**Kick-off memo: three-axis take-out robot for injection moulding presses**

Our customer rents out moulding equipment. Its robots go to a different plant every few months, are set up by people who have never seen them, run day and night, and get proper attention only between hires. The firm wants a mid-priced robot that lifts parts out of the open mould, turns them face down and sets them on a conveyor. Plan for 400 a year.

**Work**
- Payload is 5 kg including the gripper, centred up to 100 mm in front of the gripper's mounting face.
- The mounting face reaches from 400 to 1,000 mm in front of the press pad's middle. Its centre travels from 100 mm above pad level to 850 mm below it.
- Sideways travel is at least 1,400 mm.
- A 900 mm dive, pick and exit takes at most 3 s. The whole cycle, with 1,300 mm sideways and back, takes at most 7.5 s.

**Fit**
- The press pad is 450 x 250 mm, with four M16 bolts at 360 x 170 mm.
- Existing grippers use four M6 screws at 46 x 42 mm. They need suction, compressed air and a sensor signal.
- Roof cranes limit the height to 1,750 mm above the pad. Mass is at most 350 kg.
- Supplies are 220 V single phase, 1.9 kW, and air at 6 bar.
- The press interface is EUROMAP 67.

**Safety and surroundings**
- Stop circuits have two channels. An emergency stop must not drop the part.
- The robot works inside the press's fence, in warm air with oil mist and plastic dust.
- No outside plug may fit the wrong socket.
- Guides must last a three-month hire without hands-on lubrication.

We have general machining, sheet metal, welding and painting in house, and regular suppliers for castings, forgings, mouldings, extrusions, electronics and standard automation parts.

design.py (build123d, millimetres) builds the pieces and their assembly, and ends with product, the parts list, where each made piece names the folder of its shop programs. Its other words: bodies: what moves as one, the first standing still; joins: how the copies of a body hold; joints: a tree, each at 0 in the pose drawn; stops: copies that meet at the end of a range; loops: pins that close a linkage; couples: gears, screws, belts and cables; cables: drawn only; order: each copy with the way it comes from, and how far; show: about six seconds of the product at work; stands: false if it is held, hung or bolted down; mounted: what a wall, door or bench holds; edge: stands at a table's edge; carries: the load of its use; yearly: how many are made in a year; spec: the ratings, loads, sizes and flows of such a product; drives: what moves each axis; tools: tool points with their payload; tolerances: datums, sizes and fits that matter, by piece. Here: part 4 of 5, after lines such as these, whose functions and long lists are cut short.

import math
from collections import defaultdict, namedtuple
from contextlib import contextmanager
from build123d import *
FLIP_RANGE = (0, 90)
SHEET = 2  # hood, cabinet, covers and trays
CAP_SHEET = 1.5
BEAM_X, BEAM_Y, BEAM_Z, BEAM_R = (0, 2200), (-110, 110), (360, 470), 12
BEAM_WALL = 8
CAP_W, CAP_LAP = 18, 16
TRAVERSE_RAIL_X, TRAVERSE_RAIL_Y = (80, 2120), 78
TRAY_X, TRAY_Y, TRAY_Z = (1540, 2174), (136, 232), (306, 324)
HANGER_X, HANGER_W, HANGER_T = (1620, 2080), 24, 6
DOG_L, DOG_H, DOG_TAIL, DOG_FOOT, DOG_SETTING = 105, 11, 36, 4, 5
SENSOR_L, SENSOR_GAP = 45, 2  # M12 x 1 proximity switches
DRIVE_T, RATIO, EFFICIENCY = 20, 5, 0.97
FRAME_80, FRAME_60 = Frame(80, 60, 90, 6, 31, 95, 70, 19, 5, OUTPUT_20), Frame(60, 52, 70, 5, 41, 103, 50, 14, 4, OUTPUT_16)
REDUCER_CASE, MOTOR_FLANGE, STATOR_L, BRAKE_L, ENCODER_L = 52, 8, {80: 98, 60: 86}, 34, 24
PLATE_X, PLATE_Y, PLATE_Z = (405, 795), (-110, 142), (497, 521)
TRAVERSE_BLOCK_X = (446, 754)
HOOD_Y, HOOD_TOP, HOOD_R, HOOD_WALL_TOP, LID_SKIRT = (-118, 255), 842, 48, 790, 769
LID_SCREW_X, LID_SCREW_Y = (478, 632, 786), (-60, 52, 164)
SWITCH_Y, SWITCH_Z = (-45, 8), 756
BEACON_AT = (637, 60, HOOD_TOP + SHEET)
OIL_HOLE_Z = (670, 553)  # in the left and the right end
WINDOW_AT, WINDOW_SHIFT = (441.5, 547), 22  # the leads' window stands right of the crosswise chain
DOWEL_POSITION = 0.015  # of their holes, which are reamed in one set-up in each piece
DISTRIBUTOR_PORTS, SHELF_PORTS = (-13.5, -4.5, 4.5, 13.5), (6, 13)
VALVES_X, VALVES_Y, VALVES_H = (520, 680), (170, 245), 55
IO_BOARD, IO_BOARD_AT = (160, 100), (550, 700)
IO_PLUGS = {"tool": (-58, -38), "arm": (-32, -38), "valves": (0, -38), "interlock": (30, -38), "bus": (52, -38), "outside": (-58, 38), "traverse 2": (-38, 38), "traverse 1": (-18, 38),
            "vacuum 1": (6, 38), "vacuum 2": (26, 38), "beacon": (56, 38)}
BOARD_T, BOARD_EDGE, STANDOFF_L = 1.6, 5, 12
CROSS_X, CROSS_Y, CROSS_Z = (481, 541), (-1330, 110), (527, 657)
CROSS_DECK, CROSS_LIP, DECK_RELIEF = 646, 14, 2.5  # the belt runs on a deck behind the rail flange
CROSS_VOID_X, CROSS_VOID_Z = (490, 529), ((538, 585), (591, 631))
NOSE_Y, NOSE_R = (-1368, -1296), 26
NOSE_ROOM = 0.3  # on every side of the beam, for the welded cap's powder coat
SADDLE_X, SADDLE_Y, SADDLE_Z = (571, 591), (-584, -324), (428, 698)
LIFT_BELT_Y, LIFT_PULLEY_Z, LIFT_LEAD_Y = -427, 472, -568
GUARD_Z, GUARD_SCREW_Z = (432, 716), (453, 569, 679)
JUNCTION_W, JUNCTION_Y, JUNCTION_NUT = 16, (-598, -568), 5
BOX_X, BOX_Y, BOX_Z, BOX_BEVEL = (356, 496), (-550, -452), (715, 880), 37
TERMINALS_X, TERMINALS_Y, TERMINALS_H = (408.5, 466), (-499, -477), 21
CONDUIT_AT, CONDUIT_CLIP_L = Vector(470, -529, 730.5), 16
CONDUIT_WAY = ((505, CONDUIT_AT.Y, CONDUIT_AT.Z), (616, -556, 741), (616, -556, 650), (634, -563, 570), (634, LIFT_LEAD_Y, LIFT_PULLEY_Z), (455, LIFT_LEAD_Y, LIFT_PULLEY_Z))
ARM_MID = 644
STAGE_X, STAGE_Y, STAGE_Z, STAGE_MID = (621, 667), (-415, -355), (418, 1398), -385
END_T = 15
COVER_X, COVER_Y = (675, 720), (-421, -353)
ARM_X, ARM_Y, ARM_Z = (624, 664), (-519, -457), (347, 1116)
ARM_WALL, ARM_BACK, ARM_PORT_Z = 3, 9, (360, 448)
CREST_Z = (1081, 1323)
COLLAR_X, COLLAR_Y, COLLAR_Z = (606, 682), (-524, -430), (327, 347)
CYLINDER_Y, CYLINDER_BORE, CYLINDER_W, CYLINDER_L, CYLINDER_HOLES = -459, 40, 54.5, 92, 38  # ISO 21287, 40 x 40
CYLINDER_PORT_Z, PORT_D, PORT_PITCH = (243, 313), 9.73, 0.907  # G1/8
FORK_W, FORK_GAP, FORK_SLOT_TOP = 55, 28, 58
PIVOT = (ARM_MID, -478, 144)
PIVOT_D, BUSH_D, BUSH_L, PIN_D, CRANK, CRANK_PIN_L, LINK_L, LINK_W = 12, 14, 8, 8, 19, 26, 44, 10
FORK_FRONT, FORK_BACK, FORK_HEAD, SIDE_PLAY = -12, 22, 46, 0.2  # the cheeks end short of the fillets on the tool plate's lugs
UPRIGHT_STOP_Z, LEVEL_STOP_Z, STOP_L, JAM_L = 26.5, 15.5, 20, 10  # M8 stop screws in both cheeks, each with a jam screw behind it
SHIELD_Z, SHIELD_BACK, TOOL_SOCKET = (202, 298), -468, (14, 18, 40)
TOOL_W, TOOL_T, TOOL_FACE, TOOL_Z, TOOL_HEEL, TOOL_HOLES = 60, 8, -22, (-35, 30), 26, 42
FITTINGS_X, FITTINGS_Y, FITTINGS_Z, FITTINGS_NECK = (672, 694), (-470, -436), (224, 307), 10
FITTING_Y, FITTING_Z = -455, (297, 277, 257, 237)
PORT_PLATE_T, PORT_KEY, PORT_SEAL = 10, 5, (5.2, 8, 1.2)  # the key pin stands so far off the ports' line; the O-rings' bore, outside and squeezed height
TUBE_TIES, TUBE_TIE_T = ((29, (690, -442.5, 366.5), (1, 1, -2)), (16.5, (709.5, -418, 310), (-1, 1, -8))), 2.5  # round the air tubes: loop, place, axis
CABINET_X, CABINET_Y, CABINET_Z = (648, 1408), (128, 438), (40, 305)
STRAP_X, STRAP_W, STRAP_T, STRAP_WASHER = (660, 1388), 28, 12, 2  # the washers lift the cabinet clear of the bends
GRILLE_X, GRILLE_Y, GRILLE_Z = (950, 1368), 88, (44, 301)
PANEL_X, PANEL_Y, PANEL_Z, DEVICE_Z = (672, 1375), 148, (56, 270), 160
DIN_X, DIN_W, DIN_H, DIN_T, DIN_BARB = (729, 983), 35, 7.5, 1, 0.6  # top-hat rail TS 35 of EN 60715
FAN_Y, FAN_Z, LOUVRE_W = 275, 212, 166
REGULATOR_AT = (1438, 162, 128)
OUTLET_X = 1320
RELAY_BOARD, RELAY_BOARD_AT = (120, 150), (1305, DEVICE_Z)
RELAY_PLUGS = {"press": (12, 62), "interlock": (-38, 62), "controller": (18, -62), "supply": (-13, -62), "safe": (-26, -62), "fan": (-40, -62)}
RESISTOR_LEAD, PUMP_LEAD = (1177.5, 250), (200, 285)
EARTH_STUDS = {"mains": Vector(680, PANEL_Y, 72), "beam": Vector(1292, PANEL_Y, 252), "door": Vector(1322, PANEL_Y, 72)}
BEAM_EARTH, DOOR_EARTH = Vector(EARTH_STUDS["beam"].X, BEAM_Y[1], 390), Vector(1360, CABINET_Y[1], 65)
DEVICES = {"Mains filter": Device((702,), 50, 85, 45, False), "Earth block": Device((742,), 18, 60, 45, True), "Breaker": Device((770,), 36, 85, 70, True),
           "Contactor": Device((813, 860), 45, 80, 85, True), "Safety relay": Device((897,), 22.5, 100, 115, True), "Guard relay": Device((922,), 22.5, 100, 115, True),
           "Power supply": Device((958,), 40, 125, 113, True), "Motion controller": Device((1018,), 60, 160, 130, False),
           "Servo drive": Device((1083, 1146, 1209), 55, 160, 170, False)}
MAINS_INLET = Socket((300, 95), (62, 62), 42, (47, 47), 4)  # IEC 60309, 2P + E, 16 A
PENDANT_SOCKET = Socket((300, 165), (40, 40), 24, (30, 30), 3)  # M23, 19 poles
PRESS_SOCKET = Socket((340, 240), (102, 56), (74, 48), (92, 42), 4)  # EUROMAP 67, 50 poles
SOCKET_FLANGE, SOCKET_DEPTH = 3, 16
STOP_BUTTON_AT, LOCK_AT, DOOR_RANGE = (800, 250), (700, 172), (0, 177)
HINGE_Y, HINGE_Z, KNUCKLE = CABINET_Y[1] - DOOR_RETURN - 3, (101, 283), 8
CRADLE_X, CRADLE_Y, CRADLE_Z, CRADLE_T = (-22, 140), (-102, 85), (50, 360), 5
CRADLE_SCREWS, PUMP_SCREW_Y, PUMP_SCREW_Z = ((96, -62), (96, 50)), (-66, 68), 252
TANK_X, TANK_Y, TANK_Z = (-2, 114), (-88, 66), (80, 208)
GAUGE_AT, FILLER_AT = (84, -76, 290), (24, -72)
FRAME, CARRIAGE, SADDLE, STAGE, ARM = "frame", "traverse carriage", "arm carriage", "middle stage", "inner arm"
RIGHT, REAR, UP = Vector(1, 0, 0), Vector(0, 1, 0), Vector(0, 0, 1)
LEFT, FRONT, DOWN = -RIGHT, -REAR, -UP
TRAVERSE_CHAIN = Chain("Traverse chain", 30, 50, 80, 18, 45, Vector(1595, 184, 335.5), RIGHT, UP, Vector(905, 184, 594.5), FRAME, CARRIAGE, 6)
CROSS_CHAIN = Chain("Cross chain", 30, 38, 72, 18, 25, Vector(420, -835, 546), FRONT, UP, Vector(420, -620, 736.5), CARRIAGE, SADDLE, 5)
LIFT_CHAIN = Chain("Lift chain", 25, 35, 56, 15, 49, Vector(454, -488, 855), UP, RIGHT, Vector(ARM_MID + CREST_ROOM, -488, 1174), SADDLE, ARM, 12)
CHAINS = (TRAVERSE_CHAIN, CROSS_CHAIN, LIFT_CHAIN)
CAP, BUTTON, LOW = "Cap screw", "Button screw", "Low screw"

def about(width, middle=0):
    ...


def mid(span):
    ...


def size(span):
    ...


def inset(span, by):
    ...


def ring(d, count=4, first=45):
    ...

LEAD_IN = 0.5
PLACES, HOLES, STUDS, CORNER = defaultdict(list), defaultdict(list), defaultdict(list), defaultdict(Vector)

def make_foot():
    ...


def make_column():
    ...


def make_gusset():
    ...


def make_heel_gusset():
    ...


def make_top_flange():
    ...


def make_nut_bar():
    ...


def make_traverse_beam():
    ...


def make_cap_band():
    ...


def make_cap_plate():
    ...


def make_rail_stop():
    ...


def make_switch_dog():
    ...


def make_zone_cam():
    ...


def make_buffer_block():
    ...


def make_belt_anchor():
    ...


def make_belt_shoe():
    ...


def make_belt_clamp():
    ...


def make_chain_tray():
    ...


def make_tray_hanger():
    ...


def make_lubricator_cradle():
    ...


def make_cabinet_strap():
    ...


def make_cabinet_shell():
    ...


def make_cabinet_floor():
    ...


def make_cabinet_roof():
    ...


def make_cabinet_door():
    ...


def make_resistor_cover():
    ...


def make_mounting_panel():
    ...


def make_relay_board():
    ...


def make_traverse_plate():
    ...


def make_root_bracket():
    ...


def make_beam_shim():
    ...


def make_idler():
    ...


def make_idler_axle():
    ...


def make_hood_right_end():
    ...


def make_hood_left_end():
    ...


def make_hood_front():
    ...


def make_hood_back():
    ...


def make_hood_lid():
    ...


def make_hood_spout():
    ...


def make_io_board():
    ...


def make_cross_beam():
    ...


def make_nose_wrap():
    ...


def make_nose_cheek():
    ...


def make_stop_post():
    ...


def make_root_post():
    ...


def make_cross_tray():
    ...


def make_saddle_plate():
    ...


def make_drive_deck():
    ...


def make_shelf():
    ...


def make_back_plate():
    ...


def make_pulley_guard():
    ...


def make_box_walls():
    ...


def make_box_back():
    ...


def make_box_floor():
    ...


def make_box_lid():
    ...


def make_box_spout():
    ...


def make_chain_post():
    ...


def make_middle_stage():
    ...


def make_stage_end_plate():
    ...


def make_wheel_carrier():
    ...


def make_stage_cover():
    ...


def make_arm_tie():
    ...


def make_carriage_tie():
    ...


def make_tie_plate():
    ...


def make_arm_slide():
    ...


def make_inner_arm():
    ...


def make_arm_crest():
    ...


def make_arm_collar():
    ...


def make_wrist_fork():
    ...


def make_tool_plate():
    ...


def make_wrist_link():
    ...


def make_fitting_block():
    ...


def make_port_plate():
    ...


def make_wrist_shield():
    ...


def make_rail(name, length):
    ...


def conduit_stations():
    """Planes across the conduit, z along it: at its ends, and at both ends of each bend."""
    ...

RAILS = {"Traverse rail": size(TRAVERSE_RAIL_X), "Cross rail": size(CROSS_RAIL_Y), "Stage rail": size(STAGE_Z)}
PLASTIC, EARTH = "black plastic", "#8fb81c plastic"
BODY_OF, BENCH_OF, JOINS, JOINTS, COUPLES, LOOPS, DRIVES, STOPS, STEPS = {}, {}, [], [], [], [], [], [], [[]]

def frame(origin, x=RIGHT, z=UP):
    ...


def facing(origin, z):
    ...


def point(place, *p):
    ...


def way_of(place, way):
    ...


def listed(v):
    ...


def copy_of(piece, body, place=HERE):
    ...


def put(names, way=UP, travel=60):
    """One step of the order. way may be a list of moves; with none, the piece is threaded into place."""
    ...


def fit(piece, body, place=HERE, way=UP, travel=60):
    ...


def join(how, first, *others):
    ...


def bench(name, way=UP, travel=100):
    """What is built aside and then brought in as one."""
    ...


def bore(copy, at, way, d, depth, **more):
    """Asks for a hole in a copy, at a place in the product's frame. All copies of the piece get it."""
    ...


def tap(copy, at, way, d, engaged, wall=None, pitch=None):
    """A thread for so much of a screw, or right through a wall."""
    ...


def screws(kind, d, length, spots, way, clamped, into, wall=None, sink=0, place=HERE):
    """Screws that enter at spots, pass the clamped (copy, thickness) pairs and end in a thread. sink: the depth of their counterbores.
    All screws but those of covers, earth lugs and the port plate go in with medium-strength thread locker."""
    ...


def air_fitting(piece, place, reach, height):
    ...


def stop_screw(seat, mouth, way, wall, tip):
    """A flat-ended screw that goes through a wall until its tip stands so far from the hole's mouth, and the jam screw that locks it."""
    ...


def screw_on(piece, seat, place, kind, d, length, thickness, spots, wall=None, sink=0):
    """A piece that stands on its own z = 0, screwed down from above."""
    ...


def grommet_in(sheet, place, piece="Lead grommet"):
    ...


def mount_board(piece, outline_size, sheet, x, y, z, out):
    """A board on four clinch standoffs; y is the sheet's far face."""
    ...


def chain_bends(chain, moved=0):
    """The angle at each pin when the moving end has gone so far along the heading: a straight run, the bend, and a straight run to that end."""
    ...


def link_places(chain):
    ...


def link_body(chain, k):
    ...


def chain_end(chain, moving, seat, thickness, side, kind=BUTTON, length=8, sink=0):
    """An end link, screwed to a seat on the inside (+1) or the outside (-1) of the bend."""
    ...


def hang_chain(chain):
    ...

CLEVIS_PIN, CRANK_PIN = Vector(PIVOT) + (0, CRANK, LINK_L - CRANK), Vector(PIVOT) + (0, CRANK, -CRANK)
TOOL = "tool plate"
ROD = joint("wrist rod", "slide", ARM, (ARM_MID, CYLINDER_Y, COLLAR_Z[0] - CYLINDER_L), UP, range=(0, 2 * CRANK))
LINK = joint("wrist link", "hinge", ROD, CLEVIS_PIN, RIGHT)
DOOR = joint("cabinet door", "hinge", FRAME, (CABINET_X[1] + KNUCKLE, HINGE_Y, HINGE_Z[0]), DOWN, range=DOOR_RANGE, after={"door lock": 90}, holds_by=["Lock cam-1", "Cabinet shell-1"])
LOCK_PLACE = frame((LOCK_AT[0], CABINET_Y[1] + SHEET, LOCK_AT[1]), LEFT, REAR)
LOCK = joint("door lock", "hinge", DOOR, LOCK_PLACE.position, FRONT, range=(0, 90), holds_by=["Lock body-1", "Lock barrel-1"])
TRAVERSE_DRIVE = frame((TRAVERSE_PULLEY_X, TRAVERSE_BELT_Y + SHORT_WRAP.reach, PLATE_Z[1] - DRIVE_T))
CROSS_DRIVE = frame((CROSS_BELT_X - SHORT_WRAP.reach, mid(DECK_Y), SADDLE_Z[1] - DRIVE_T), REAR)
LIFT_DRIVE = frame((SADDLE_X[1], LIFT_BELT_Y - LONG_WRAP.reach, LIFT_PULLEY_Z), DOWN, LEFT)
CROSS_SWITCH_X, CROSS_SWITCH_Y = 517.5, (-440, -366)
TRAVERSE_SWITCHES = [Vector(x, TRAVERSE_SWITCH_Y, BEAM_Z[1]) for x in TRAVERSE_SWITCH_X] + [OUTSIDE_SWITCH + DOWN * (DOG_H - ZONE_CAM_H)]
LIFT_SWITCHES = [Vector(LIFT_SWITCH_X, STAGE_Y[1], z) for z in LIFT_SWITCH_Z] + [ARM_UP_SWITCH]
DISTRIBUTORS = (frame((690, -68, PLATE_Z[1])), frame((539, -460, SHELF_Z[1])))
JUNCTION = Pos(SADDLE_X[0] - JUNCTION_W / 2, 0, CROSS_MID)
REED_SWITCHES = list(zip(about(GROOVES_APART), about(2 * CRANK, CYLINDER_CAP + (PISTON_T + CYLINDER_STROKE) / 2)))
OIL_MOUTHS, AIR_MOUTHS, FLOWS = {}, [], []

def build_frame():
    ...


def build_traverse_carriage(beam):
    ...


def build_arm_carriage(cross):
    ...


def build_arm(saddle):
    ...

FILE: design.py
def build_wrist(arm):
    pivot, low = Pos(PIVOT), Pos(ARM_MID, CYLINDER_Y, COLLAR_Z[0] - CYLINDER_L)
    side, cheeks = ARM_MID - CYLINDER_W / 2, about((FORK_W + FORK_GAP) / 2)
    with bench("wrist", DOWN):
        body, rod, *_ = put([copy_of("Cylinder body", ARM, low), copy_of("Cylinder rod", ROD, low),
                             *[copy_of("Reed switch", ARM, low * Pos(x, CYLINDER_W / 2, z)) for x, z in REED_SWITCHES]])
        tap(rod, CLEVIS_PIN + UP * 20, UP, 8, 12)
        fit("Rod clevis", ROD, Pos(CLEVIS_PIN), DOWN)
        link = fit("Wrist link", LINK, Pos(CRANK_PIN), DOWN)
        for pin in (CLEVIS_PIN, CRANK_PIN):
            bore(link, pin + RIGHT * LINK_W / 2, LEFT, PIN_D + 0.05, LINK_W, fit=True)
        join("snap", fit("Clevis pin", ROD, facing(CLEVIS_PIN, RIGHT), LEFT), fit("Circlip", ROD, frame(CLEVIS_PIN + RIGHT * 10.1, REAR, RIGHT), RIGHT))
        fork = fit("Wrist fork", ARM, pivot, DOWN, 130)
        bore(fork, low.position, DOWN, FORK_GAP - 1, low.position.Z - PIVOT[2] - FORK_SLOT_TOP + 4.5)
        for way in (LEFT, RIGHT):
            bore(fork, Vector(PIVOT) - way * FORK_W / 2, way, PIVOT_D, (FORK_W - FORK_GAP) / 2, fit=True)
        for x in cheeks:  # the plate's ears meet one pair, which is set from behind; its heel meets the other, which is set from the front
            upright = stop_screw(fork, point(pivot, x, FORK_BACK, UPRIGHT_STOP_Z), FRONT, FORK_BACK - FORK_FRONT, FORK_BACK - TOOL_FACE - TOOL_T)
            level = stop_screw(fork, point(pivot, x, FORK_FRONT, LEVEL_STOP_Z), REAR, FORK_BACK - FORK_FRONT, -TOOL_Z[0] - TOOL_T - FORK_FRONT)
        collar = fit("Arm collar", ARM)
        spots = [(x, y, COLLAR_Z[1]) for x in about(CYLINDER_HOLES, ARM_MID) for y in about(CYLINDER_HOLES, CYLINDER_Y)]
        screws(CAP, 5, 120, spots, DOWN, [(collar, size(COLLAR_Z)), (body, CYLINDER_L)], fork, sink=5.5)
        for z in CYLINDER_PORT_Z:
            tap(body, (side, CYLINDER_Y, z), RIGHT, PORT_D, 6, pitch=PORT_PITCH)
            air_fitting("Flow control", frame((side, CYLINDER_Y, z), REAR, LEFT), 24, 11)
        shield, leg, y = fit("Wrist shield", ARM, way=FRONT), ARM_MID - FORK_W / 2 - SHEET, SHIELD_BACK - TOOL_SOCKET[1] / 2
        screws(BUTTON, 4, 8, [(leg, SHIELD_BACK - back, SHIELD_Z[0] + 8) for back in (6, 15)], RIGHT, [(shield, SHEET)], fork)
        socket, spots = fit("Tool socket", ARM, Pos(leg, y, mid(CYLINDER_PORT_Z)), LEFT), [Vector(leg, y, z) for z in about(21, mid(CYLINDER_PORT_Z))]
        screws(CAP, 3, 12, [spot + LEFT * TOOL_SOCKET[0] for spot in spots], RIGHT, [(socket, TOOL_SOCKET[0])], None, sink=4)
        for spot in spots:
            tap(shield, spot, RIGHT, 3, 0, SHEET)
        block = fit("Fitting block", ARM, way=RIGHT)
        screws(CAP, 4, 25, [(FITTINGS_X[0] + 4.5, y, COLLAR_Z[1]) for y in inset(FITTINGS_Y, 7)], DOWN, [(collar, size(COLLAR_Z))], block, sink=4.5)
        elbows = zip(FITTING_Z, (1.6, 0.9, 0.7, 0.6), 2 * ["Air elbow"] + 2 * ["Gripper elbow"])
        # The port plate fits only one way round: its key pin stands beside the line of ports and screws
        port_x, port_y = FITTINGS_X[0] + 9, FITTINGS_Y[1]
        key = Vector(port_x + PORT_KEY, port_y, mid(FITTING_Z[1:3]))
        bore(block, key, FRONT, PIN_D - 0.03, 12, through=False, fit=True)
        join("press", fit("Dowel", ARM, facing(key + FRONT * 11, REAR), REAR, 20), block)
        for z in FITTING_Z:
            fit("Port seal", ARM, facing((port_x, port_y, z), REAR), REAR, 20)
        port_plate = fit("Port plate", ARM, way=REAR)
        bore(port_plate, key, REAR, PIN_D + 0.6, PORT_PLATE_T)
        screws(CAP, 4, 18, [(port_x, port_y + PORT_PLATE_T, mid(pair)) for pair in (FITTING_Z[:2], FITTING_Z[2:])], FRONT, [(port_plate, PORT_PLATE_T)], block)
        for z, rise, elbow in elbows:  # each line comes in by an elbow and leaves for the tool behind
            inlet, outlet = Vector(FITTINGS_X[1], FITTING_Y, z), Vector(port_x, port_y, z)
            face = outlet + REAR * PORT_PLATE_T
            bore(block, outlet, FRONT, 4, port_y - FITTING_Y)
            bore(port_plate, outlet, REAR, PORT_SEAL[1] + 0.1, PORT_SEAL[2], through=False)
            tap(port_plate, face, FRONT, 5, 5, wall=PORT_PLATE_T)
            tap(block, inlet, LEFT, 5, 14)
            air_fitting(elbow, frame(inlet, REAR + UP * rise, RIGHT), 26, 12.5)
            fit("Tube fitting", ARM, facing(face, REAR), REAR, 20)
            mouth, way = AIR_MOUTHS[-1]
            FLOWS.append({"of": "air", "bar": 6, "in": listed(mouth - way * 2), "out": listed(face + REAR * 11), "bore": 2})
    screws(CAP, 5, 25, [(x, ARM_Y[0] + y, COLLAR_Z[0]) for x in inset(ARM_X, 5.5) for y in (6, 19)], UP, [(collar, size(COLLAR_Z))], arm, sink=5.5)
    lug = (FORK_GAP - LINK_W) / 2 - 2 * SIDE_PLAY
    with bench(TOOL, FRONT):
        plate = fit("Tool plate", TOOL, pivot)
        for way in (LEFT, RIGHT):
            mouth = Vector(PIVOT) - way * (FORK_GAP / 2 - SIDE_PLAY)
            bore(plate, mouth, way, BUSH_D, lug, fit=True)
            bore(plate, mouth + CRANK_PIN - Vector(PIVOT), way, PIN_D, lug, fit=True)
            join("press", fit("Pivot bush", TOOL, facing(mouth + way * LEAD_IN, way), -way, 20), plate)
    for d, spots in ((6, [(x, z) for x in about(TOOL_HOLES + 4) for z in about(TOOL_HOLES, -2)]), (4, [(0, -23), (0, -11), (0, 3), (-23, -2), (23, -2), (-17, -11), (17, -11)])):
        for x, z in spots:  # the tool's own screws go in here
            tap(plate, point(pivot, x, TOOL_FACE, z), REAR, d, 0, wall=TOOL_T)
    fit("Crank pin", TOOL, facing(CRANK_PIN + LEFT * CRANK_PIN_L / 2, RIGHT), RIGHT)
    under_pin = point(pivot, (FORK_GAP + LINK_W) / 4, CRANK, TOOL_Z[0])
    tap(plate, under_pin, UP, 4, 0, -TOOL_Z[0] - CRANK - PIN_D / 2)
    fit("Pin screw", TOOL, facing(under_pin, DOWN), DOWN, 40)
    STOPS.extend({"joint": "wrist", "at": at, "between": pair} for at, pair in zip(FLIP_RANGE, ([plate, upright], [plate, level])))
    fit("Pivot screw", ARM, facing(point(pivot, -FORK_W / 2, 0, 0), LEFT), LEFT, 70)
    fit("Pivot nut", ARM, frame(point(pivot, FORK_W / 2, 0, 0), UP, RIGHT), RIGHT, 20)
    # At 6 bar the cylinder pulls with 686 N and pushes with 754 N, on a lever of 19 to 27 mm. It holds the tool upright with 14.3 N m;
    # 5 kg centred 100 mm off the face ask 6 N m at rest and 12 N m when lifted at 1 g
    DRIVES.append({"joint": "wrist", "by": [body, rod], "rated": 13, "peak": 20, "speed": 180})


def build_hood(plate):
    with bench("hood", UP, 330):
        back = fit("Hood back", CARRIAGE)
        right, left = (join("weld", fit(name, CARRIAGE, way=way), back) for name, way in (("Hood right end", RIGHT), ("Hood left end", LEFT)))
        front = join("weld", fit("Hood front", CARRIAGE, way=FRONT), right, left)
        spout = join("weld", fit("Hood spout", CARRIAGE, way=RIGHT), right)
        grommet_in(front, frame((WINDOW_AT[0], HOOD_Y[0], WINDOW_AT[1]), RIGHT, FRONT), "Hood grommet")
        for end, x, z, way in zip((left, right), PLATE_X, OIL_HOLE_Z, (LEFT, RIGHT)):
            for y in about(2 * TRAVERSE_RAIL_Y):
                grommet_in(end, facing((x, y, z), way), "Oil grommet")
        valves = fit("Valve island", CARRIAGE, travel=330)
        screws(CAP, 5, 12, [(x, y, PLATE_Z[1]) for x in inset(VALVES_X, 8) for y in inset(VALVES_Y, 12)], UP, [(back, SHEET)], valves)
        mount_board("IO board", IO_BOARD, back, IO_BOARD_AT[0], HOOD_Y[1], IO_BOARD_AT[1], FRONT)()
        for y in SWITCH_Y:
            switch = fit("Vacuum switch", CARRIAGE, Pos(PLATE_X[1] - SHEET, y, SWITCH_Z), LEFT, 20)
            screws(CAP, 3, 8, [(PLATE_X[1], v, SWITCH_Z - 31) for v in about(27, y)], LEFT, [(right, SHEET)], switch)
    for wall, y in ((front, HOOD_Y[0] + 17), (back, PLATE_Y[1] - 13)):
        screws(BUTTON, 5, 10, [(x, y, PLATE_Z[1] + SHEET) for x in (TRAVERSE_BLOCK_X[0], mid(PLATE_X), TRAVERSE_BLOCK_X[1])], DOWN, [(wall, SHEET)], plate)
    return front, back, right, left, spout


def build_cabinet(beam):
    (left, right), (near, far) = CABINET_X, CABINET_Y
    straps = [fit("Cabinet strap", FRAME, Pos(x, BEAM_Y[1], BEAM_Z[0]), REAR) for x in STRAP_X]
    for strap, x in zip(straps, STRAP_X):
        screws(BUTTON, 8, 20, [(x, BEAM_Y[1] + STRAP_T, BEAM_Z[0] + z) for z in (28, 76)], FRONT, [(strap, STRAP_T)], beam, BEAM_WALL)
    with bench("cabinet", REAR, 350):
        shell = fit("Cabinet shell", FRAME)
        with bench("mounting panel", REAR, 100):
            panel = fit("Mounting panel", FRAME)
            screw_board = mount_board("Relay board", RELAY_BOARD, panel, RELAY_BOARD_AT[0], PANEL_Y - SHEET, RELAY_BOARD_AT[1], REAR)
        floor, roof = fit("Cabinet floor", FRAME, way=DOWN), fit("Cabinet roof", FRAME)
        join("weld", shell, panel, floor, roof)
        screw_board()
        for at in EARTH_STUDS.values():
            screw_on("Earth lug", panel, frame(at, RIGHT, REAR), BUTTON, 5, 8, 1, [(0, 0)], SHEET)
        grommet_in(roof, Pos(OUTLET_X, TRAVERSE_CHAIN.start.Y, CABINET_Z[1]), "Cable grommet")
        fit("Cable gland", FRAME, facing((left, *PUMP_LEAD), LEFT), LEFT)
        fit("Gland nut", FRAME, facing((left + SHEET, *PUMP_LEAD), RIGHT), RIGHT, 15)
        for sheet, y, way in ((shell, near, FRONT), (panel, PANEL_Y, REAR)):
            grommet_in(sheet, facing((RESISTOR_LEAD[0], y, RESISTOR_LEAD[1]), way))
        fan, louvre = fit("Fan", FRAME, Pos(right - SHEET, FAN_Y, FAN_Z), LEFT, 20), fit("Fan louvre", FRAME, Pos(right, FAN_Y, FAN_Z), RIGHT)
        screws(CAP, 4, 16, [(right + 15, y, z) for y in about(105, FAN_Y) for z in about(105, FAN_Z)], LEFT, [(louvre, 15), (shell, SHEET)], fan, sink=11)
        for name, socket in (("Mains inlet", MAINS_INLET), ("Panel socket", PENDANT_SOCKET), ("Press socket", PRESS_SOCKET)):
            place, spots = Pos(left, *socket.at), [(-SOCKET_FLANGE, y, z) for y in about(socket.holes[0]) for z in about(socket.holes[1])]
            screws(BUTTON, socket.screw, 8, spots, RIGHT, [(fit(name, FRAME, place, LEFT), SOCKET_FLANGE)], shell, SHEET, place=place)
        rail = fit("DIN rail", FRAME, Pos(0, PANEL_Y, DEVICE_Z), REAR, 290)
        screws(BUTTON, 5, 8, [(x, PANEL_Y + DIN_T, DEVICE_Z) for x in (*inset(DIN_X, 20), mid(DIN_X))], FRONT, [(rail, DIN_T)], panel, SHEET)
        for name, device in DEVICES.items():
            for x in device.places:
                unit = fit(name, FRAME, Pos(x, PANEL_Y, DEVICE_Z), REAR, 290)
                if device.clips:
                    join("snap", unit, rail)
                else:
                    screws(BUTTON, 4, 8, [(x, PANEL_Y + 3, z) for z in about(device.h + 15, DEVICE_Z)], FRONT, [(unit, 3)], panel, SHEET)
        resistor = fit("Braking resistor", FRAME, Pos(mid(GRILLE_X), near, mid(GRILLE_Z)), FRONT)
        screws(BUTTON, 4, 8, [(x, near - 3, mid(GRILLE_Z)) for x in about(282, mid(GRILLE_X))], REAR, [(resistor, 3)], shell, SHEET)
        cover = fit("Resistor cover", FRAME, way=FRONT)
        screws(BUTTON, 4, 8, [(x, near - SHEET, z) for x in inset(GRILLE_X, 22) for z in inset(GRILLE_Z, 6)], REAR, [(cover, SHEET)], shell, SHEET)
        regulator, *_ = put([copy_of(name, FRAME, Pos(REGULATOR_AT)) for name in ("Regulator", "Regulator knob", "Regulator gauge")], RIGHT)
        screws(BUTTON, 4, 8, [(right + 3, y, REGULATOR_AT[2] + 48) for y in about(36, REGULATOR_AT[1])], LEFT, [(regulator, 3)], shell, SHEET)
    for strap, x in zip(straps, STRAP_X):
        spots = [Vector(x, y, CABINET_Z[0] - STRAP_WASHER - STRAP_T) for y in (185, 370)]
        put([copy_of("Strap washer", FRAME, Pos(spot + UP * STRAP_T)) for spot in spots], LEFT, 40)
        screws(BUTTON, 5, 20, spots, UP, [(strap, STRAP_T), (None, STRAP_WASHER)], floor, SHEET)
    screw_on("Earth lug", beam, frame(BEAM_EARTH, RIGHT, REAR), BUTTON, 5, 8, 1, [(0, 0)], BEAM_WALL)
    with bench("door", [RIGHT * 20, REAR * 80]):
        door, button = fit("Cabinet door", DOOR), facing((STOP_BUTTON_AT[0], far + SHEET, STOP_BUTTON_AT[1]), REAR)
        join("glue", fit("Door seal", DOOR, way=FRONT), door)
        bore(door, DOOR_EARTH, REAR, 5, SHEET)
        join("press", fit("Earth stud", DOOR, facing(DOOR_EARTH + REAR * SHEET, FRONT), REAR), door)
        fit("Earth lug", DOOR, frame(DOOR_EARTH, RIGHT, FRONT), FRONT)
        fit("Earth nut", DOOR, facing(DOOR_EARTH + FRONT, FRONT), FRONT)
        fit("Stop button", DOOR, button, REAR)
        fit("Panel nut", DOOR, button * facing((0, 0, -SHEET), DOWN), FRONT)
        put([copy_of("Lock body", DOOR, LOCK_PLACE), copy_of("Lock barrel", LOCK, LOCK_PLACE)], REAR)
        fit("Panel nut", DOOR, LOCK_PLACE * facing((0, 0, -SHEET), DOWN), FRONT)
        fit("Lock cam", LOCK, LOCK_PLACE, FRONT)
        screws(BUTTON, 6, 10, [(0, 0, -21)], UP, [], "Lock barrel-1", place=LOCK_PLACE)
    for z in HINGE_Z:
        place = Pos(right, HINGE_Y, z)
        leaves = put([copy_of("Hinge seat", FRAME, place), copy_of("Hinge leaf", DOOR, place)], RIGHT)
        for leaf, sheet, y in zip(leaves, (shell, door), (-11, 12)):
            screws(BUTTON, 4, 10, [(6, y, v) for v in about(20)], LEFT, [(leaf, 6)], sheet, SHEET, place=place)


def build_lubricator(beam):
    cradle = fit("Lubricator cradle", FRAME, way=DOWN)
    screws(CAP, 8, 16, [(*spot, BEAM_Z[0] - CRADLE_T) for spot in CRADLE_SCREWS], UP, [(cradle, CRADLE_T)], beam, BEAM_WALL)
    for spot in CRADLE_SCREWS:  # the driver passes here
        bore(cradle, (*spot, CRADLE_Z[0]), UP, 16, CRADLE_T)
    lid = TANK_Z[1] + 10
    pump, *_ = put([copy_of("Oil pump", FRAME), copy_of("Oil tank", FRAME), copy_of("Pump housing", FRAME), copy_of("Filler cap", FRAME, Pos(*FILLER_AT, lid)),
                    copy_of("Oil outlet", FRAME, Pos(*GAUGE_AT[:2], lid)), copy_of("Oil gauge", FRAME, facing(GAUGE_AT, LEFT + FRONT * 0.2))], FRONT, 200)
    screws(BUTTON, 5, 12, [(CRADLE_X[1], y, PUMP_SCREW_Z) for y in PUMP_SCREW_Y], LEFT, [(cradle, CRADLE_T)], pump, 8)


def build_robot():
    beam = build_frame()
    plate, cross, cross_tray = build_traverse_carriage(beam)
    saddle, box_floor, box_walls, box_spout = build_arm_carriage(cross)
    arm, end_plates = build_arm(saddle)
    build_wrist(arm)
    hood_front, hood_back, hood_right, hood_left, hood_spout = build_hood(plate)
    build_cabinet(beam)
    build_lubricator(beam)

    # Drag chains
    hangers = [fit("Tray hanger", FRAME, Pos(x, 0, BEAM_Z[0]), DOWN) for x in HANGER_X]
    for hanger, x in zip(hangers, HANGER_X):
        screws(BUTTON, 6, 16, [(x, y, BEAM_Z[0] - HANGER_T) for y in (35, 85)], UP, [(hanger, HANGER_T)], beam, BEAM_WALL)
    tray = fit("Chain tray", FRAME)
    for hanger, x in zip(hangers, HANGER_X):
        screws(BUTTON, 4, 8, [(x, y, TRAY_Z[0] + SHEET) for y in inset(TRAY_Y, 22)], DOWN, [(tray, SHEET)], hanger, HANGER_T)
    crest = fit("Arm crest", ARM, way=FRONT, travel=80)
    screws(LOW, 4, 8, [(ARM_X[0] - SHEET, ARM_Y[0] + 14, z) for z in (CREST_Z[0] + 8, ARM_Z[1] - 8)], RIGHT, [(crest, SHEET)], arm, ARM_WALL + 8)
    for chain, fixed, moving, side in ((TRAVERSE_CHAIN, tray, hood_spout, 1), (CROSS_CHAIN, cross_tray, box_spout, 1), (LIFT_CHAIN, None, crest, -1)):
        if fixed:
            chain_end(chain, False, fixed, SHEET, -1)
        hang_chain(chain)
        chain_end(chain, True, moving, SHEET, side)
    join("clamp", fit("Conduit", SADDLE, way=None), "Conduit clip-1")

    # Covers
    guard = fit("Pulley guard", SADDLE, way=FRONT)
    screws(BUTTON, 6, 10, [(mid(SADDLE_X), SADDLE_Y[0] - SHEET, z) for z in GUARD_SCREW_Z], REAR, [(guard, SHEET)], saddle)
    cover = fit("Stage cover", STAGE, way=RIGHT)
    for end_plate, z in zip(end_plates, inset(STAGE_Z, -END_T / 2)):
        screws(CAP, 6, 10, [(x, COVER_Y[0], z) for x in (COVER_X[0] + 8, COVER_X[1] - 13)], REAR, [(cover, SHEET)], end_plate)
        screws(CAP, 6, 10, [(COVER_X[1], y, z) for y in (STAGE_MID, COVER_Y[1] - 9)], LEFT, [(cover, SHEET)], end_plate)
    lid = fit("Box lid", SADDLE, way=FRONT, travel=110)
    screws(BUTTON, 4, 8, [(422, BOX_Y[0] + 14, BOX_Z[1])], DOWN, [(lid, SHEET)], box_walls, SHEET)
    screws(BUTTON, 4, 8, [(BOX_X[0], y, BOX_Z[0] + 15) for y in inset(BOX_Y, 20)], RIGHT, [(lid, SHEET)], box_floor, SHEET)
    with bench("hood lid"):
        lid, place = fit("Hood lid", CARRIAGE), Pos(BEACON_AT) * Rot(0, 0, -60)
        grommet_in(lid, Pos(BEACON_AT))
        base, *_ = put([copy_of("Beacon " + part, CARRIAGE, place) for part in ("base", "dome", "reflector")])
        screws(BUTTON, 4, 10, [(*p, -SHEET) for p in ring(56, 3, 90)], UP, [(lid, SHEET)], base, place=place)
    for wall, y, way in ((hood_front, HOOD_Y[0] - SHEET, REAR), (hood_back, HOOD_Y[1] + SHEET, FRONT)):
        screws(BUTTON, 5, 8, [(x, y, LID_SKIRT + 10) for x in LID_SCREW_X], way, [(lid, SHEET)], wall, SHEET)
    for wall, x in zip((hood_left, hood_right), inset(PLATE_X, 12)):
        screws(BUTTON, 5, 8, [(x, y, HOOD_TOP + SHEET) for y in LID_SCREW_Y], DOWN, [(lid, SHEET)], wall, SHEET)
    with bench("nose cap", FRONT):
        wrap, sides = fit("Nose wrap", CARRIAGE), inset(CROSS_X, -NOSE_ROOM)
        cheeks = [join("weld", fit("Nose cheek", CARRIAGE, Pos(x, NOSE_Y[0], mid(CROSS_Z)), way), wrap) for x, way in ((sides[0] - CAP_SHEET, LEFT), (sides[1], RIGHT))]
    for cheek, x, void, way in zip(cheeks, CROSS_X, CROSS_VOID_X, (RIGHT, LEFT)):
        for z, wall in zip(about(94, mid(CROSS_Z)), (abs(void - x), None)):
            screws(BUTTON, 4, 10, [(x - way.X * (CAP_SHEET + NOSE_ROOM), NOSE_Y[1] - 10, z)], way, [(cheek, CAP_SHEET), (None, NOSE_ROOM)], cross, wall)
    for x, way, name in zip(BEAM_X, (LEFT, RIGHT), ("left cap", "right cap")):
        place = frame((x, 0, BEAM_Z[1]), way)
        with bench(name, way, 30):
            band = fit("Cap band", FRAME, place)
            join("weld", fit("Cap plate", FRAME, place, way, 20), band)
        screws(BUTTON, 4, 10, [(-CAP_LAP / 2 - 0.5, y, CAP_SHEET) for y in about(100)], DOWN, [(band, CAP_SHEET)], beam, BEAM_WALL, place=place)


build_robot()


# ======================================================================== cables, air tubes and oil lines
CABLES = []
LEAD, AIR, OIL = "black rubber", "#f0642a plastic", "#d9d6b8 plastic"
Lane = namedtuple("Lane", "chain across inward")
Sleeved = namedtuple("Sleeved", "rear up")  # a place in the conduit's bore, seen at its clip
to = dict  # the next corner, by the coordinates that change


def lane_points(lane):
    chain, offset = lane.chain, (lane.chain.pitch / 2, lane.inward, lane.across)
    across, reach = chain.heading.cross(chain.inward), chain.heading * 2 * chain.pitch
    links = [(chain.fixed, frame(chain.start - reach, chain.heading, across)), *[(link_body(chain, k), place) for k, place in enumerate(link_places(chain))],
             *[(chain.moving, frame(chain.end - reach * share, -chain.heading, across)) for share in (0, 0.6)]]
    return [(body, point(place, offset), way_of(place, RIGHT)) for body, place in links]


def cable(d, finish, body, *way):
    """Lays a cable from a body through corners and chain lanes, and on to any other body that the way names. Corners are rounded to 3.3 diameters."""
    nodes, through = [], []
    for step in way:
        if isinstance(step, Lane):
            nodes += lane_points(step)
            body = step.chain.moving
        elif isinstance(step, Sleeved):
            nodes += [(body, station.from_local_coords(tuple(step)), station.z_dir) for station in conduit_stations()]
        elif isinstance(step, str):
            body = step
        else:
            nodes.append((body, Vector([step.get(axis, v) for axis, v in zip("xyz", nodes[-1][1])] if isinstance(step, dict) else step), None))
    for k, (body, p, along) in enumerate(nodes):
        ways = [(b[1] - a[1]).normalized() for a, b in zip(nodes[max(k - 1, 0):k + 1], nodes[max(k, 1):k + 2])]
        if along is not None or len(ways) == 1:
            through.append([body, listed(p), listed(ways[0] if along is None else along)])
        else:
            leg = max(3.3 * d * math.tan(math.radians(ways[0].get_angle(ways[1])) / 2), d)
            through += [[body, listed(p + w * side * leg), listed(w)] for w, side in zip(ways, (-1, 1))]
    CABLES.append({"d": d, "finish": finish, "through": through})


def io_plug(name):
    u, v = IO_PLUGS[name]
    return Vector(IO_BOARD_AT[0] + u, HOOD_Y[1] - STANDOFF_L - BOARD_T, IO_BOARD_AT[1] + v)


def relay_plug(name):
    u, v = RELAY_PLUGS[name]
    return Vector(RELAY_BOARD_AT[0] - u, PANEL_Y - SHEET + STANDOFF_L + BOARD_T, RELAY_BOARD_AT[1] + v)


def terminal(name, y, side=1, k=0):
    """On a cabinet device's top (+1) or underside (-1)."""
    return Vector(DEVICES[name].places[k], y, DEVICE_Z + side * DEVICES[name].h / 2)


def front_of(name, z, k=0):
    return Vector(DEVICES[name].places[k], PANEL_Y + DEVICES[name].d, z)


def jumper(d, a, b, y, side, first=0, second=0, finish=LEAD):
    end = terminal(b, y, side, second)
    cable(d, finish, FRAME, terminal(a, y, side, first), to(z=DEVICE_Z + side * 102), to(x=end.X), end)


def behind(socket):
    return Vector(CABINET_X[0] + SOCKET_DEPTH, *socket.at)


def pierce_roof(d, x, y):
    bore("Cable grommet-1", (x, y, CABINET_Z[1] + 5), DOWN, d, 9)


def wire_power():
    mains, breaker, block = behind(MAINS_INLET), front_of("Breaker", 135), front_of("Earth block", 152)
    cable(6, LEAD, FRAME, mains + UP * 4, to(x=breaker.X), to(y=250, z=breaker.Z), breaker)
    jumper(6, "Breaker", "Mains filter", 165, 1)
    jumper(6, "Mains filter", "Contactor", 169, -1)
    jumper(6, "Mains filter", "Power supply", 182, -1)
    jumper(7, "Contactor", "Contactor", 165, 1, 0, 1)
    for k in range(3):
        jumper(6, "Contactor", "Servo drive", 197 + 10 * k, -1, 1, k)
    for k in range(2):  # the DC bus
        jumper(6, "Servo drive", "Servo drive", 270 + 15 * k, -1, k, k + 1)
    (x, z), drive = RESISTOR_LEAD, terminal("Servo drive", 295, 1, 2) + RIGHT * 6
    cable(5, LEAD, FRAME, (x, CABINET_Y[0] - 17, mid(GRILLE_Z) + 30), to(z=z), to(y=drive.Y), to(z=z + 35), to(x=drive.X), drive)
    jumper(4, "Power supply", "Safety relay", 240, 1)
    jumper(4, "Power supply", "Motion controller", 225, 1)
    supply = front_of("Power supply", 110)
    cable(4, LEAD, FRAME, relay_plug("supply"), to(y=342), to(x=supply.X), supply + REAR * 20, supply)
    # The 24 V that the contactors' third poles switch, for the vertical brake and the wrist's and gripper's valves
    jumper(4, "Power supply", "Contactor", 195, 1)
    jumper(4, "Contactor", "Servo drive", 227, -1, 1, 2)
    contactor = front_of("Contactor", 126, 1)
    cable(4, LEAD, FRAME, relay_plug("safe"), to(y=348), to(x=contactor.X), to(y=255, z=contactor.Z), contactor)
    # Protective earth
    lugs = {name: at + (10, 10, 0) for name, at in EARTH_STUDS.items()}
    cable(3, EARTH, FRAME, mains + DOWN * 8, to(x=block.X), to(y=270), to(y=215, z=block.Z), block)
    cable(3, EARTH, FRAME, block + DOWN * 14, to(y=205), to(x=lugs["mains"].X, z=lugs["mains"].Z), lugs["mains"])
    cable(3, EARTH, FRAME, lugs["beam"], to(y=218), to(z=350), to(y=150, z=BEAM_EARTH.Z), BEAM_EARTH + (10, 10, 0))
    pierce_roof(3, lugs["beam"].X, 218)
    cable(3, EARTH, FRAME, lugs["door"], to(y=300), (1300, 350, 60), (1370, 385, DOOR_EARTH.Z), DOOR, DOOR_EARTH + (10, -10, 0))  # with a loop for the door's swing
    for name, y, side, k in (("Mains filter", 178, 1, 0), ("Power supply", 186, 1, 0), ("Servo drive", 162, -1, 0), ("Servo drive", 175.5, -1, 1), ("Servo drive", 189, -1, 2)):
        jumper(3, "Earth block", name, y, side, 0, k, EARTH)


def wire_safety():
    """Every stop and guard contact runs on two channels from its socket straight to a safety relay."""
    for k, name in enumerate(("Safety relay", "Guard relay")):
        from_press, from_pendant = front_of(name, 152), front_of(name, 138)
        cable(6, LEAD, FRAME, behind(PRESS_SOCKET) + FRONT * 15 * (1 - k), to(x=740), to(x=840, z=from_press.Z), to(x=from_press.X), from_press)
        cable(5, LEAD, FRAME, behind(PENDANT_SOCKET) + FRONT * 6.5 * (1 - k), to(x=740), to(x=840, z=from_pendant.Z), to(x=from_pendant.X), from_pendant)
        jumper(4, name, "Motion controller", 240 + 10 * k, -1)  # calls for the quick stop
        jumper(4, "Guard relay", "Contactor", 210 + 10 * k, 1, 0, k)  # a coil and its mirror contact
    jumper(3.5, "Safety relay", "Guard relay", 250, 1)  # the delayed contacts, in series
    jumper(3.5, "Safety relay", "Guard relay", 258, -1)  # supply and feedback loop
    safety = front_of("Safety relay", 120)
    cable(5, LEAD, DOOR, (STOP_BUTTON_AT[0] + 10, 412, STOP_BUTTON_AT[1]), to(x=850), to(x=900, y=432), to(x=1385),
          FRAME, (1385, 410, 205), (1320, 390, 165), (1385, 390, 105), to(x=safety.X), safety + REAR * 25, safety)


def wire_controls():
    controller, press = front_of("Motion controller", 150), behind(PRESS_SOCKET) + REAR * 20
    jumper(4, "Motion controller", "Servo drive", 250, 1)
    for k in range(2):
        jumper(4, "Servo drive", "Servo drive", 262 + 12 * k, 1, k, k + 1)
    cable(6, LEAD, FRAME, behind(PENDANT_SOCKET) + REAR * 7, to(x=950), to(x=controller.X, z=controller.Z), controller)
    cable(9, LEAD, FRAME, relay_plug("press"), to(y=press.Y), to(x=1000, z=press.Z), press)
    cable(7, LEAD, FRAME, relay_plug("controller"), to(y=335), to(x=controller.X), to(y=controller.Y))
    cable(3, LEAD, FRAME, relay_plug("fan"), to(y=FAN_Y - 55), to(z=FAN_Z - 42), to(x=CABINET_X[1] - SHEET - 25))
    y, z = PUMP_LEAD
    cable(5, "#8c2a1e plastic", FRAME, terminal("Motion controller", y), to(z=z), to(x=560), to(x=300, y=95), to(x=100, z=300), to(y=TANK_Y[1]))


def through_the_roof(d, y, lane, inward):
    """Straight up through the entry plate, and down into the traverse chain."""
    chain = TRAVERSE_CHAIN
    pierce_roof(d, OUTLET_X - inward, y)
    return to(z=chain.start.Z + inward + 16), (OUTLET_X + 110, lane, chain.start.Z + inward), Lane(chain, chain.start.Y - lane, inward)


def up_the_traverse(d, y, inward=-8):
    """From a device's top, out through the cabinet's roof and along the traverse chain."""
    return to(z=271 + inward / 2), to(x=OUTLET_X - inward), *through_the_roof(d, y, y, inward)


def out_the_crosswise(x, inward):
    """Out through the hood's front, along the tray and the crosswise chain. In the hood the lane lies WINDOW_SHIFT to the right."""
    chain = CROSS_CHAIN
    return (x + WINDOW_SHIFT, -160, chain.start.Z + inward), to(x=x, y=-260), Lane(chain, chain.start.X - x, inward)


def wire_motors():
    def plugs(place, flange, brake=0):
        tail, side = DRIVE_T + flange.length + STATOR_L[flange.size], flange.size / 2
        return [point(place, 0, side + 18, tail - 19), point(place, 0, side + 16, tail + brake + ENCODER_L / 2), point(place, 0, side + 16, tail + brake / 2)]

    def through_the_hood(x):
        return to(x=x + WINDOW_SHIFT), to(y=60), to(y=-60, z=CROSS_CHAIN.start.Z + 6), *out_the_crosswise(x, 6)

    def to_the_box(drive, d, y, x):
        return terminal("Servo drive", y, 1, drive), *up_the_traverse(d, y), *through_the_hood(x)

    for d, y, plug in zip((8, 6), (158, 168), plugs(TRAVERSE_DRIVE, FRAME_80)):
        cable(d, LEAD, FRAME, terminal("Servo drive", y), *up_the_traverse(d, y), to(x=plug.X), to(z=plug.Z), plug)
    for d, y, x, aside, plug in zip((8, 6), (211.5, 200.5), (396, 404), (5, -5), plugs(CROSS_DRIVE, FRAME_60)):
        cable(d, LEAD, FRAME, *to_the_box(1, d, y, x), to(y=plug.Y + aside), to(z=plug.Z), to(x=plug.X))
    # The vertical motor's power, encoder and brake cables pass the junction box uncut, and share a corrugated conduit from there
    power, encoder, brake = (Vector(plug.X, LIFT_LEAD_Y, plug.Z) for plug in plugs(LIFT_DRIVE, FRAME_80, BRAKE_L))
    mouth = CONDUIT_WAY[-1][0]
    cable(8, LEAD, FRAME, *to_the_box(2, 8, 178.5, 438), to(y=CONDUIT_AT.Y - 3), Sleeved(-3, 0), to(x=power.X + 13))
    cable(6, LEAD, FRAME, *to_the_box(2, 6, 189.5, 429), to(y=CONDUIT_AT.Y + 4), Sleeved(4, 0), to(x=mouth - 9), power + (14, 4, -31), to(x=encoder.X), encoder + (0, 4, -9))
    cable(4, LEAD, FRAME, terminal("Servo drive", 230, 1, 2), to(z=279), to(x=1270, y=184), to(x=OUTLET_X - 8), *through_the_roof(4, 184, 184, 8), *through_the_hood(421),
          to(y=-550), to(y=CONDUIT_AT.Y + 2, z=CONDUIT_AT.Z + 6), to(x=455), CONDUIT_AT + (-5, 2, 4.7), Sleeved(2, 4.7),
          to(x=mouth - 6), power + (24, -6, -26), to(x=brake.X), brake + (0, -6, -9))


def down_the_arm(x, across, port_z):
    """From the hood through both chains, down the hollow inner arm and out at its port."""
    chain, y = LIFT_CHAIN, LIFT_CHAIN.start.Y + across
    return (*out_the_crosswise(x, -6), to(y=y), to(x=chain.start.X, z=792), Lane(chain, across, 0), to(z=port_z + 28), (650, ARM_Y[1] + 8, port_z))

def wire_signals():
    bus, tail = io_plug("bus"), DOG_H + SENSOR_GAP + SENSOR_L
    cable(8, LEAD, FRAME, terminal("Motion controller", 164), *up_the_traverse(8, 164, 8), to(x=bus.X), to(z=bus.Z), bus)
    interlock = io_plug("interlock")
    cable(5, LEAD, FRAME, relay_plug("interlock"), to(y=219), to(x=OUTLET_X - 8, z=255), *through_the_roof(5, 219, 200, 8), to(x=770), to(x=730, y=222), to(x=interlock.X), to(z=interlock.Z), interlock)
    cable(5, LEAD, CARRIAGE, io_plug("valves"), to(y=222), to(z=PLATE_Z[1] + SHEET + VALVES_H))
    cable(4, LEAD, CARRIAGE, io_plug("beacon"), to(y=200), (*BEACON_AT[:2], 800), to(z=BEACON_AT[2] + 9))
    for k, y in enumerate(SWITCH_Y):
        back = Vector(PLATE_X[1] - SHEET - 28, y, SWITCH_Z)
        cable(3, LEAD, CARRIAGE, io_plug(f"vacuum {k + 1}"), to(y=200), to(y=y, z=back.Z + 8), back + UP * 8)
        cable(4, AIR, CARRIAGE, back + DOWN * 6, to(x=742 + 8 * k), to(y=228 + 8 * k), to(x=652 - 21 * k), to(z=PLATE_Z[1] + SHEET + VALVES_H))
    for k, (name, track, over) in enumerate(zip(("traverse 1", "traverse 2", "outside"), TRAVERSE_SWITCHES, ((110, 660), (90, 745), (150, 720)))):
        cable(3, LEAD, CARRIAGE, io_plug(name), to(y=225), to(y=205, z=704 + 8 * k), (track.X, *over), to(y=track.Y), track + UP * tail)
    cable(7, LEAD, CARRIAGE, io_plug("arm"), to(y=200), (413 + WINDOW_SHIFT, 120, 640), to(y=-60, z=CROSS_CHAIN.start.Z + 6), *out_the_crosswise(413, 6), to(y=TERMINALS_Y[0]))
    into_the_box = to(y=-512), to(x=452), to(y=TERMINALS_Y[0])
    for k, y in enumerate(CROSS_SWITCH_Y):
        cable(3, LEAD, SADDLE, (CROSS_SWITCH_X, y, CROSS_DECK + tail), to(z=719.5 + 3.5 * k), to(x=506, y=-457), *into_the_box)
    for k, track in enumerate(sorted(LIFT_SWITCHES, key=lambda track: track.Z)):
        cable(3, LEAD, SADDLE, track + REAR * tail, track + REAR * (tail + 10), to(x=606 + 4 * k), to(z=702 + 4 * k), to(x=553 + 4 * k), to(y=-400), to(y=-443, z=726.5 + 3.5 * k),
              to(x=508), *into_the_box)
    socket = Vector(ARM_MID - FORK_W / 2 - SHEET - TOOL_SOCKET[0] / 2, SHIELD_BACK, mid(CYLINDER_PORT_Z))
    cable(5, LEAD, CARRIAGE, io_plug("tool"), to(y=223), to(x=396 + WINDOW_SHIFT), to(z=CROSS_CHAIN.start.Z - 6), *down_the_arm(396, -17.5, 366),
          (630, -416, 352), to(x=socket.X, z=socket.Z + 12), socket + UP * 12)
    for k, (x, z) in enumerate(REED_SWITCHES):
        cable(2.5, LEAD, ARM, (ARM_MID + x, CYLINDER_Y + CYLINDER_W / 2, COLLAR_Z[0] - CYLINDER_L + z), to(y=-423), to(x=socket.X, z=socket.Z - 14 + 10 * k), to(y=socket.Y))


def pipe_air():
    chain, island = TRAVERSE_CHAIN, CROSS_CHAIN.start.Z - 6
    cable(8, LEAD, FRAME, Vector(REGULATOR_AT) + (0, 29, 7.5), to(z=250), (1446, 236, 324), (1490, 211, chain.start.Z + 8), Lane(chain, chain.start.Y - 211, 8),
          to(x=770), to(x=715, z=island), to(x=VALVES_X[1]))
    # Two vacuum lines, two to the wrist's cylinder and two to the gripper: diameter, finish, both lanes, elbow, run-in, and the corners of the bundle.
    lines = ((6, AIR, 437, 17.5, 2, 24, (694, -437, 380)), (6, AIR, 430, 11, 3, 30, (693, -448, 372)),
             (6, AIR, 423, 4.5, 1, 40, (687, -437, 373), (690, -402, 313)), (6, AIR, 416, -2, 0, 32, (682, -441, 368), (678, -414, 335), (660, -408, 280)),
             (4, LEAD, 409, -7.5, 4, 38, (696, -452, 368), (715, -423, 330)), (4, LEAD, 403, -12, 5, 45, (694, -455, 363), (719, -424, 324)))
    for k, (d, finish, x, across, elbow, run_in, *corners) in enumerate(lines):
        mouth, way = AIR_MOUTHS[elbow]
        cable(d, finish, CARRIAGE, (VALVES_X[0], 176 + 7 * k, island), to(x=x + WINDOW_SHIFT), *down_the_arm(x, across, 415 - 7 * k), *corners, mouth + way * run_in, mouth)
    for loop, at, axis in TUBE_TIES:
        stations = [facing(at, axis) * spot for spot in PolarLocations((loop + TUBE_TIE_T) / 2, 6).local_locations]
        CABLES.append({"d": TUBE_TIE_T, "finish": PLASTIC, "through": [[ARM, listed(s.position), listed(way_of(s, REAR))] for s in stations + stations[:1]]})


def pipe_oil():
    chain, (hood, shelf) = TRAVERSE_CHAIN, DISTRIBUTORS
    inlet, ports = point(hood, 18, 0, 19), [point(hood, x, 0, 50) for x in DISTRIBUTOR_PORTS]
    cable(4, OIL, FRAME, (GAUGE_AT[0], GAUGE_AT[1] - 28, TANK_Z[1] + 34), to(y=-118), to(x=148, z=252), (150, -40, 272), (180, 53, 290), (200, 126, 325), to(x=1380),
          (1470, 154, chain.start.Z + 8), Lane(chain, chain.start.Y - 154, 8), to(x=775), to(y=inlet.Y, z=inlet.Z), inlet)
    left_front, left_rear, right_front, right_rear = OIL_MOUTHS[CARRIAGE]
    left, right = OIL_HOLE_Z
    cable(4, OIL, CARRIAGE, ports[0], to(z=left), to(x=450, y=left_front.Y), to(x=left_front.X), left_front)
    cable(4, OIL, CARRIAGE, ports[1], to(z=left + 7), to(x=600), (440, left_rear.Y, left), to(x=left_rear.X), left_rear)
    cable(4, OIL, CARRIAGE, ports[2], to(z=597), to(x=752), to(y=right_rear.Y, z=right), to(x=right_rear.X), right_rear)
    cable(4, OIL, CARRIAGE, ports[3], to(z=589), to(x=735, y=right_front.Y), to(x=770, z=right), to(x=right_front.X), right_front)
    cable(4, OIL, CARRIAGE, point(hood, -18, 0, 19), to(x=650), to(y=-40), to(z=left + 16), to(x=560), to(x=520, y=-66), to(x=444 + WINDOW_SHIFT), to(z=CROSS_CHAIN.start.Z - 6), *out_the_crosswise(444, -6),
          to(y=-515), to(x=shelf.position.X), to(y=shelf.position.Y - 16))
    lower, upper = OIL_MOUTHS[SADDLE]
    cable(4, OIL, SADDLE, point(shelf, SHELF_PORTS[1], -16, 10), to(y=-490), to(x=upper.X, y=upper.Y), upper)
    nut, outlet = point(JUNCTION, 0, JUNCTION_Y[0] - JUNCTION_NUT, 0), point(JUNCTION, 0, JUNCTION_Y[0] + 4, -JUNCTION_W / 2)
    cable(4, OIL, SADDLE, point(shelf, SHELF_PORTS[0], -16, 10), to(y=-490), to(x=nut.X - 3, y=nut.Y - 14), to(x=nut.X, z=nut.Z), nut)
    cable(4, OIL, SADDLE, outlet, outlet + DOWN * 4.5, lower + UP * 4.5, lower)


wire_power()
wire_safety()
wire_controls()
wire_motors()
wire_signals()
pipe_air()
pipe_oil()


# ======================================================================== one cycle of work
def work_cycle():
    """Into the mould, onto the part, out, over to the conveyor, flip, set down, and home."""
    axes, senses = ("traverse", "crosswise", "vertical"), (1, 1, -2)
    strides = [2 * chain.pitch / abs(sense) for chain, sense in zip(CHAINS, senses)]
    drawn, now, show = [chain_bends(chain) for chain in CHAINS], (0, 0, 0, 0), []
    for goal, seconds in (((0, 300, 450, 0), 1.2), ((0, 420, 450, 0), 0.3), ((0, 300, 450, 0), 0.3), ((0, 300, 0, 0), 0.9), ((1300, 480, 0, 90), 1.3),
                          ((1300, 480, 250, 90), 0.7), ((1300, 480, 0, 90), 0.5), ((0, 0, 0, 0), 1.2)):
        count = round(max(abs(b - a) / stride for a, b, stride in zip(now, goal, strides)))
        for step in range(1, count + 1):
            pose = dict(zip((*axes, "wrist"), (a + (b - a) * step / count for a, b in zip(now, goal))))
            for chain, axis, sense, rest in zip(CHAINS, axes, senses, drawn):
                pose.update({link_body(chain, k): bend - rest[k] for k, bend in enumerate(chain_bends(chain, sense * pose[axis])) if k not in (0, chain.links - chain.free)})
            show.append({"move": {name: round(value, 3) for name, value in pose.items()}, "seconds": round(seconds / count, 3), "steady": True})
        now = goal
    return show


def copies(name, piece):
    return [place * Pos(CORNER[name]) * piece for place in PLACES[name]]


def with_threads(name, entry):
    """A bought unit lists its tapped holes."""
    tapped = [{"male": False, "d": h.d, "pitch": h.pitch, "from": listed(h.at - CORNER[name]), "to": listed(h.at + h.way * h.thread - CORNER[name])}
              for h in HOLES[name] if h.thread and "bought" in entry]
    return {**entry, "threads": tapped} if tapped else entry


def dowel_holes(name):
    """The close positions of a piece's two pin holes, from the face that it seats on and from the first of them."""
    holes = [h for h in HOLES[name] if h.fit and h.d <= PIN_D]
    axes = [listed(h.at + h.way * h.depth / 2 - CORNER[name]) for h in holes]
    return {"datums": [listed(holes[0].at + RIGHT * PIN_D - CORNER[name]), axes[0]], "features": [{"at": at, "size": "H7", "position": DOWEL_POSITION} for at in axes]}


if __name__ == "__main__":
    assembly = Compound(children=[
        *copies("Foot", make_foot()),  # Foot
        *copies("Column", make_column()),  # Column
        *copies("Gusset", make_gusset()),  # Gusset
        *copies("Heel gusset", make_heel_gusset()),  # Heel gusset
        *copies("Top flange", make_top_flange()),  # Top flange
        *copies("Traverse beam", make_traverse_beam()),  # Traverse beam
        *copies("Lubricator cradle", make_lubricator_cradle()),  # Lubricator cradle
        *copies("Tray hanger", make_tray_hanger()),  # Tray hanger
        *copies("Cabinet strap", make_cabinet_strap()),  # Cabinet strap
        *copies("Rail stop", make_rail_stop()),  # Rail stop
        *copies("Switch dog", make_switch_dog()),  # Switch dog
        *copies("Zone cam", make_zone_cam()),  # Zone cam
        *copies("Nut bar", make_nut_bar()),  # Nut bar
        *copies("Beam shim", make_beam_shim()),  # Beam shim
        *copies("Cap band", make_cap_band()),  # Cap band
        *copies("Cap plate", make_cap_plate()),  # Cap plate
        *copies("Chain tray", make_chain_tray()),  # Chain tray
        *copies("Hood right end", make_hood_right_end()),  # Hood right end
        *copies("Hood left end", make_hood_left_end()),  # Hood left end
        *copies("Hood front", make_hood_front()),  # Hood front
        *copies("Hood back", make_hood_back()),  # Hood back
        *copies("Hood lid", make_hood_lid()),  # Hood lid
        *copies("Hood spout", make_hood_spout()),  # Hood spout
        *copies("Nose wrap", make_nose_wrap()),  # Nose wrap
        *copies("Nose cheek", make_nose_cheek()),  # Nose cheek
        *copies("Cross tray", make_cross_tray()),  # Cross tray
        *copies("Pulley guard", make_pulley_guard()),  # Pulley guard
        *copies("Box walls", make_box_walls()),  # Box walls
        *copies("Box back", make_box_back()),  # Box back
        *copies("Box floor", make_box_floor()),  # Box floor
        *copies("Box lid", make_box_lid()),  # Box lid
        *copies("Box spout", make_box_spout()),  # Box spout
        *copies("Stage cover", make_stage_cover()),  # Stage cover
        *copies("Arm crest", make_arm_crest()),  # Arm crest
        *copies("Wrist shield", make_wrist_shield()),  # Wrist shield
        *copies("Cabinet shell", make_cabinet_shell()),  # Cabinet shell
        *copies("Cabinet floor", make_cabinet_floor()),  # Cabinet floor
        *copies("Cabinet roof", make_cabinet_roof()),  # Cabinet roof
        *copies("Cabinet door", make_cabinet_door()),  # Cabinet door
        *copies("Resistor cover", make_resistor_cover()),  # Resistor cover
        *copies("Mounting panel", make_mounting_panel()),  # Mounting panel
        *copies("Belt anchor", make_belt_anchor()),  # Belt anchor
        *copies("Buffer block", make_buffer_block()),  # Buffer block
        *copies("Tie plate", make_tie_plate()),  # Tie plate
        *copies("Idler", make_idler()),  # Idler
        *copies("Wheel carrier", make_wheel_carrier()),  # Wheel carrier
        *copies("Chain post", make_chain_post()),  # Chain post
        *copies("Carriage tie", make_carriage_tie()),  # Carriage tie
        *copies("Arm slide", make_arm_slide()),  # Arm slide
        *copies("Wrist fork", make_wrist_fork()),  # Wrist fork
        *copies("Fitting block", make_fitting_block()),  # Fitting block
        *copies("Port plate", make_port_plate()),  # Port plate
        *copies("Traverse plate", make_traverse_plate()),  # Traverse plate
        *copies("Stop post", make_stop_post()),  # Stop post
        *copies("Root post", make_root_post()),  # Root post
        *copies("Saddle plate", make_saddle_plate()),  # Saddle plate
        *copies("Drive deck", make_drive_deck()),  # Drive deck
        *copies("Shelf", make_shelf()),  # Shelf
        *copies("Back plate", make_back_plate()),  # Back plate
        *copies("Stage end plate", make_stage_end_plate()),  # Stage end plate
        *copies("Arm tie", make_arm_tie()),  # Arm tie
        *copies("Arm collar", make_arm_collar()),  # Arm collar
        *copies("Tool plate", make_tool_plate()),  # Tool plate
        *copies("Belt shoe", make_belt_shoe()),  # Belt shoe
        *copies("Belt clamp", make_belt_clamp()),  # Belt clamp
        *copies("Cross beam", make_cross_beam()),  # Cross beam
        *copies("Middle stage", make_middle_stage()),  # Middle stage
        *copies("Inner arm", make_inner_arm()),  # Inner arm
        *copies("Root bracket", make_root_bracket()),  # Root bracket
        *copies("Idler axle", make_idler_axle()),  # Idler axle
        *copies("Wrist link", make_wrist_link()),  # Wrist link
        *copies("IO board", make_io_board()),  # IO board
        *copies("Relay board", make_relay_board()),  # Relay board
        *copies("Traverse rail", make_rail("Traverse rail", RAILS["Traverse rail"])),  # Traverse rail
        *copies("Cross rail", make_rail("Cross rail", RAILS["Cross rail"])),  # Cross rail
        *copies("Stage rail", make_rail("Stage rail", RAILS["Stage rail"])),  # Stage rail
